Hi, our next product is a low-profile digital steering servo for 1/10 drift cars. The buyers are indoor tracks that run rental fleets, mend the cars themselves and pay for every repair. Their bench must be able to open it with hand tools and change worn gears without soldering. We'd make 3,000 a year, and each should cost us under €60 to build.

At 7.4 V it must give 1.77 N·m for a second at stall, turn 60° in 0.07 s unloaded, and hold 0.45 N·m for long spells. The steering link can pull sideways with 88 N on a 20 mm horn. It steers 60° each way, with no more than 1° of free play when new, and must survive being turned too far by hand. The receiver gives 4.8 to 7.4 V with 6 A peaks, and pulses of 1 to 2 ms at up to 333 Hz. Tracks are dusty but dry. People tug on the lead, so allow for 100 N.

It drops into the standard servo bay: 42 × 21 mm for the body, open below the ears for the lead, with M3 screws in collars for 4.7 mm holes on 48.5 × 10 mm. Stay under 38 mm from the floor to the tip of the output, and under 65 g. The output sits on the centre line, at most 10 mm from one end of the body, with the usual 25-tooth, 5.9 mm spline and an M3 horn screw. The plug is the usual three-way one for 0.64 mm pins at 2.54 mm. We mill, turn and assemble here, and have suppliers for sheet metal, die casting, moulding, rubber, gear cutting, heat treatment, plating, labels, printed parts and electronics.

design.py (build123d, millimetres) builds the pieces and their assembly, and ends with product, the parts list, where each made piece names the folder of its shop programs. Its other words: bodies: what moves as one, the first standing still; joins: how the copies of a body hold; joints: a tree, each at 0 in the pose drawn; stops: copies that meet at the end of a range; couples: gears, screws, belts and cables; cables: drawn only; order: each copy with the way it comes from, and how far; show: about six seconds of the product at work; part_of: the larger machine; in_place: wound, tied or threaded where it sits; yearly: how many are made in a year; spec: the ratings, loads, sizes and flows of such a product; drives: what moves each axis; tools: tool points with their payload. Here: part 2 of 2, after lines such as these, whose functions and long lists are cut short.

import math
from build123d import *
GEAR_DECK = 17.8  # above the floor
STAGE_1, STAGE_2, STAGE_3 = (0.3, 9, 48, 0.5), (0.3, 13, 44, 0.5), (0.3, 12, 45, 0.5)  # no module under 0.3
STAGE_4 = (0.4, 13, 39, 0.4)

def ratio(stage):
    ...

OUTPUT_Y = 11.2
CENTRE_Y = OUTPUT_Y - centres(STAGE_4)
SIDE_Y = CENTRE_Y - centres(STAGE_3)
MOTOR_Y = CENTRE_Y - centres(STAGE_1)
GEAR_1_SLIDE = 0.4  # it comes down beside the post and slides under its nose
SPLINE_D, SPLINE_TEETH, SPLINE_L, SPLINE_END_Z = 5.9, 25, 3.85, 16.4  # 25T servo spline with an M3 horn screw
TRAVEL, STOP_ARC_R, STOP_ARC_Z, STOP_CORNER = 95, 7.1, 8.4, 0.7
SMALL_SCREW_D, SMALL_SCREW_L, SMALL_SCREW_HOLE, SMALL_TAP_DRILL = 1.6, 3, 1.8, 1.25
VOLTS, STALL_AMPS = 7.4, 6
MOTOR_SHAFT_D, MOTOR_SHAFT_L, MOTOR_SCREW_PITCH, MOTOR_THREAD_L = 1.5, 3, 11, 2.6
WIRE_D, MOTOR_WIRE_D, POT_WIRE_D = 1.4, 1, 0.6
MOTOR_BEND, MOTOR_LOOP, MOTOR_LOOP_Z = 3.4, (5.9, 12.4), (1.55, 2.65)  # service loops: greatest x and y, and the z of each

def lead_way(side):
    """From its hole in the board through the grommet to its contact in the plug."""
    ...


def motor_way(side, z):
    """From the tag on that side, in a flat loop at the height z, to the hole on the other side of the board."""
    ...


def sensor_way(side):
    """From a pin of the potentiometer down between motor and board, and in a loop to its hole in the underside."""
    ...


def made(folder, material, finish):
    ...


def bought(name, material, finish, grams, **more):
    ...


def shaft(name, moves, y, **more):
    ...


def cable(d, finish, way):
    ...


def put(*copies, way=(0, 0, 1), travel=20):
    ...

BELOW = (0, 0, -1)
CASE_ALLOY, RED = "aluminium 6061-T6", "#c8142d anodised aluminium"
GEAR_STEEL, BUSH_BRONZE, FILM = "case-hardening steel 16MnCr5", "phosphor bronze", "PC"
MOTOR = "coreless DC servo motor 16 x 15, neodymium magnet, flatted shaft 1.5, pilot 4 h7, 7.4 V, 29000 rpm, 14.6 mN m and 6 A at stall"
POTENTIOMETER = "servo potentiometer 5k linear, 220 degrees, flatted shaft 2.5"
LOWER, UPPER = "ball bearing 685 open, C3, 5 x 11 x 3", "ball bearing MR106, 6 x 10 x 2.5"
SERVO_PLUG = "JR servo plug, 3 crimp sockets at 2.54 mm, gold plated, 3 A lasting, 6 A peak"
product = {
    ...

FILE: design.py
    "pieces": {
        "Top case": made("top_case", CASE_ALLOY, RED),
        "Middle case": made("middle_case", CASE_ALLOY, RED),
        "Bottom cover": made("bottom_cover", CASE_ALLOY, RED),
        "Badge": made("badge", FILM, "black plastic"),
        "Insulator": made("insulator", FILM, "white plastic"),
        "Motor pinion": made("motor_pinion", GEAR_STEEL, "steel"),
        "First wheel": made("first_wheel", GEAR_STEEL, "steel"),
        "First pinion": made("first_pinion", GEAR_STEEL, "steel"),
        "Second wheel": made("second_wheel", GEAR_STEEL, "steel"),
        "Second pinion": made("second_pinion", GEAR_STEEL, "steel"),
        "Third wheel": made("third_wheel", GEAR_STEEL, "steel"),
        "Third pinion": made("third_pinion", GEAR_STEEL, "steel"),
        "Output gear": made("output_gear", GEAR_STEEL, "nickel"),
        "Pin bush": made("pin_bush", BUSH_BRONZE, "bronze"),
        "Sensor key": made("sensor_key", "PA6", "white plastic"),
        "Grommet": made("grommet", "rubber NBR", "black rubber"),
        "Control board": made("control_board", "FR4", "green"),
        "Motor stator": bought(MOTOR, "steel", "nickel", 12, threads=[
            {"male": False, "d": SMALL_SCREW_D, "pitch": 0.35, "from": [x, 0, 0], "to": [x, 0, -MOTOR_THREAD_L]}
            for x in (-MOTOR_SCREW_PITCH / 2, MOTOR_SCREW_PITCH / 2)]),
        "Motor rotor": bought(MOTOR, "copper and steel", "copper", 1.8),
        "Potentiometer": bought(POTENTIOMETER, "PBT-GF30", "black plastic", 0.9),
        "Potentiometer shaft": bought(POTENTIOMETER, "acetal (POM)", "black plastic", 0.1),
        "Lower bearing inner ring": bought(LOWER, "bearing steel 100Cr6", "steel", 0.35),
        "Lower bearing outer ring": bought(LOWER, "bearing steel 100Cr6", "steel", 0.8),
        "Upper bearing inner ring": bought(UPPER, "bearing steel 100Cr6", "steel", 0.2),
        "Upper bearing outer ring": bought(UPPER, "bearing steel 100Cr6", "steel", 0.35),
        "Centre pin": bought("hardened and ground pin 2 g6 x 12", "hardened steel, 60 HRC", "ground steel", 0.29),
        "Side pin": bought("hardened dowel pin 1.5 m6 x 8, steel, ISO 8734", "hardened steel, 60 HRC", "ground steel", 0.11),
        "O-ring": {"bought": "ORING 6x0.8", "material": "rubber NBR", "finish": "black rubber"},
        # All eight screws go in with medium threadlocker, which is not listed as a join
        "Case screw": {"bought": "ISO4762 M2x20", "finish": "blackened steel"},
        "Small screw": {"bought": "ISO7045 M1.6x3"},
        "Plug housing": bought(SERVO_PLUG, "PBT-GF30", "black plastic", 0.3),
        "Plug contact": bought(SERVO_PLUG, "phosphor bronze", "gold", 0.06),
        "Marker sleeve": bought("cable marker sleeve for 1.4 mm wire", "PVC", "#c9cbc8 plastic", 0.01),
    },
    "bodies": {
        "case": ["Middle case-1"],
        "output": ["Output gear-1", "Sensor key-1", "Potentiometer shaft-1", "Lower bearing outer ring-1", "Upper bearing inner ring-1"],
        "third gear": ["Third wheel-1", "Third pinion-1", "Centre pin-1"],
        "second gear": ["Second wheel-1", "Second pinion-1"],
        "first gear": ["First wheel-1", "First pinion-1"],
        "rotor": ["Motor rotor-1", "Motor pinion-1"],
    },
    "joins": [
        ["Motor pinion-1", "Motor rotor-1", "glue"],  # high-temperature retaining compound; the flat carries the torque
        ["Centre pin-1", "Third pinion-1", "glue"],  # retaining compound, which takes up the play of the hardened bore; no torque passes
        # The stub teeth of these three pinions key them in their wheels
        ["First pinion-1", "First wheel-1", "press"],
        ["Second pinion-1", "Second wheel-1", "press"],
        ["Third pinion-1", "Third wheel-1", "press"],
        ["Side pin-1", "Middle case-1", "press"],
        ["Sensor key-1", "Output gear-1", "press"],
        ["Potentiometer shaft-1", "Sensor key-1", "press"],
        ["Lower bearing outer ring-1", "Output gear-1", "press"],
        ["Pin bush-1", "Top case-1", "press"],
        ["Pin bush-2", "Middle case-1", "press"],
        ["Control board-1", "Middle case-1", "glue"],  # two dabs of silicone against rattle, which a knife parts; the props of the cover carry it
        ["Badge-1", "Top case-1", "glue"],
        ["Insulator-1", "Bottom cover-1", "glue"],
    ],
    "joints": [
        shaft("output", "output", OUTPUT_Y, range=[-TRAVEL, TRAVEL]),  # from stop to stop; the pulse commands 60 each way
        shaft("third gear", "third gear", CENTRE_Y),
        shaft("second gear", "second gear", SIDE_Y),
        shaft("first gear", "first gear", CENTRE_Y),
        shaft("rotor", "rotor", MOTOR_Y),
    ],
    "stops": [{"joint": "output", "at": end, "between": ["Output gear-1", "Top case-1"]} for end in (-TRAVEL, TRAVEL)],
    "couples": [
        {"follows": "third gear", "drive": "output", "ratio": -ratio(STAGE_4), "between": ["Third pinion-1", "Output gear-1"]},
        {"follows": "second gear", "drive": "third gear", "ratio": -ratio(STAGE_3), "between": ["Second pinion-1", "Third wheel-1"]},
        {"follows": "first gear", "drive": "second gear", "ratio": -ratio(STAGE_2), "between": ["First pinion-1", "Second wheel-1"]},
        {"follows": "rotor", "drive": "first gear", "ratio": -ratio(STAGE_1), "between": ["Motor pinion-1", "First wheel-1"]},
    ],
    # Stall: 5.7 A behind lead and bridge give 13.9 mN m, x 203 x 0.64 for greased teeth and pins is 1.8 N m. 29000 rpm / 203 is 60 degrees in 0.07 s.
    "drives": [{"joint": "output", "by": ["Motor stator-1", "Motor rotor-1"], "rated": 0.45, "peak": 1.77, "speed": 857}],
    "tools": [{"on": "Output gear-1", "at": [0, OUTPUT_Y, GEAR_DECK + SPLINE_END_Z], "payload_kg": 9}],
    # Rails: 4.8 to 7.4 V and 6 A peak from the receiver, through the two black wires (22 AWG) to J1, and through the shunt R8 to VBAT;
    #   +3V3, 15 mA, from the regulator U2, for the controller U1, the amplifier U3, the thermistor and the potentiometer.
    # Command: the grey wire, through R1 to U1, which reads 2.3 V and more as high.
    # Motor: H-bridge Q1 to Q4 (12 A), J2, two wires (24 AWG) to its tags.
    # Potentiometer: three wires (30 AWG) from RV1's holes; the wiper goes to the ADC of U1.
    # Protection: R8 and U3 give 0.25 V an ampere. The comparator of U1 ends each drive pulse at 6 A, in a reversal too. U1 sums current squared
    #   over time and falls back to the rated 1.5 A after 1 s of stall (winding 60 K up); it stops the drive at 80 C on TH1, beside the motor's can.
    # There is no brake and no stop button: the drive stops when the receiver's supply is switched off.
    # Motor and sensor wires are 30 mm long and lie in loops under the board, which can be laid beside the case with all wires on.
    "cables": [
        *[cable(WIRE_D, finish, lead_way(side)) for side, finish in ((1, "#2e2c30 plastic"), (0, "black plastic"), (-1, "black plastic"))],
        *[cable(MOTOR_WIRE_D, finish, motor_way(side, z)) for side, z, finish in zip((1, -1), MOTOR_LOOP_Z, ("red plastic", "black plastic"))],
        *[cable(POT_WIRE_D, finish, sensor_way(side)) for side, finish in ((1, "red plastic"), (0, "white plastic"), (-1, "black plastic"))],
    ],
    "order": [
        {"group": "motor", "steps": [{"put": ["Motor stator-1", "Motor rotor-1"]}, put("Motor pinion-1", travel=5)]},
        {"group": "first gear", "steps": [{"put": ["First wheel-1"]}, put("First pinion-1", travel=5)]},
        {"group": "second gear", "steps": [{"put": ["Second wheel-1"]}, put("Second pinion-1", travel=5)]},
        {"group": "third gear", "steps": [{"put": ["Third pinion-1"]}, put("Third wheel-1", travel=5), put("Centre pin-1", travel=15)]},
        {"group": "output", "steps": [{"put": ["Output gear-1"]}, put("Sensor key-1", way=BELOW, travel=8),
                                      put("Lower bearing inner ring-1", "Lower bearing outer ring-1", way=BELOW, travel=5)]},
        {"group": "top", "steps": [{"put": ["Top case-1"]}, put("Pin bush-1", way=BELOW, travel=15)]},
        {"group": "cover", "steps": [{"put": ["Bottom cover-1"]}, put("Insulator-1", travel=8)]},
        {"put": ["Middle case-1"]},
        put("Pin bush-2", "Side pin-1", travel=10),
        # The lead is bonded into the grommet, and all eight wires are soldered, on the bench; wires have no steps
        put("@motor", way=BELOW),  # with heat paste in the cradle
        put("Small screw-1", "Small screw-2", travel=10),
        put("Potentiometer-1", "Potentiometer shaft-1", way=BELOW, travel=25),
        put("Small screw-3", "Small screw-4", way=BELOW),
        put("Control board-1", way=BELOW, travel=10),
        put("Grommet-1", way=BELOW, travel=8),
        # Pins, bores, thrust faces, teeth and both bearings get 0.15 g of heat-resistant grease as they go in: PAO with lithium soap and PTFE, NLGI 2
        {"put": ["@first gear"], "path": [[0, GEAR_1_SLIDE, 0], [0, 0, 10]]},
        put("@second gear"),
        put("@output"),
        put("@third gear"),
        put("Upper bearing inner ring-1", "Upper bearing outer ring-1", travel=12),  # it slides on by hand
        put("O-ring-1", travel=10),
        put("@top"),
        put("@cover", way=BELOW, travel=10),
        put(*[f"Case screw-{k}" for k in (1, 2, 3, 4)], way=BELOW, travel=25),
        put("Badge-1", travel=10),
        {"put": ["Marker sleeve-1"], "in_place": "threaded"},
        put("Plug housing-1", *[f"Plug contact-{k}" for k in (1, 2, 3)], travel=10),
    ],
    "show": [{"move": {"output": angle}, "seconds": seconds} for angle, seconds in ((60, 1.2), (-60, 1.8), (25, 0.9), (-15, 0.7), (10, 0.6), (0, 0.8))],
    "spec": {
        "grams": 52,
        "volts": VOLTS,
        "watts": VOLTS * STALL_AMPS,  # for 1 s of stall; the rated torque takes up to 1.5 A and leaves 2.8 W in the winding
        "mates": [["Output gear-1", "M3"]],
        "loads": [{"joint": "output", "newton_metres": 1.77},
                  {"on": "Output gear-1", "newtons": 88, "way": [1, 0, 0], "at": [0, OUTPUT_Y, GEAR_DECK + SPLINE_END_Z - SPLINE_L / 2]}],
    },
}
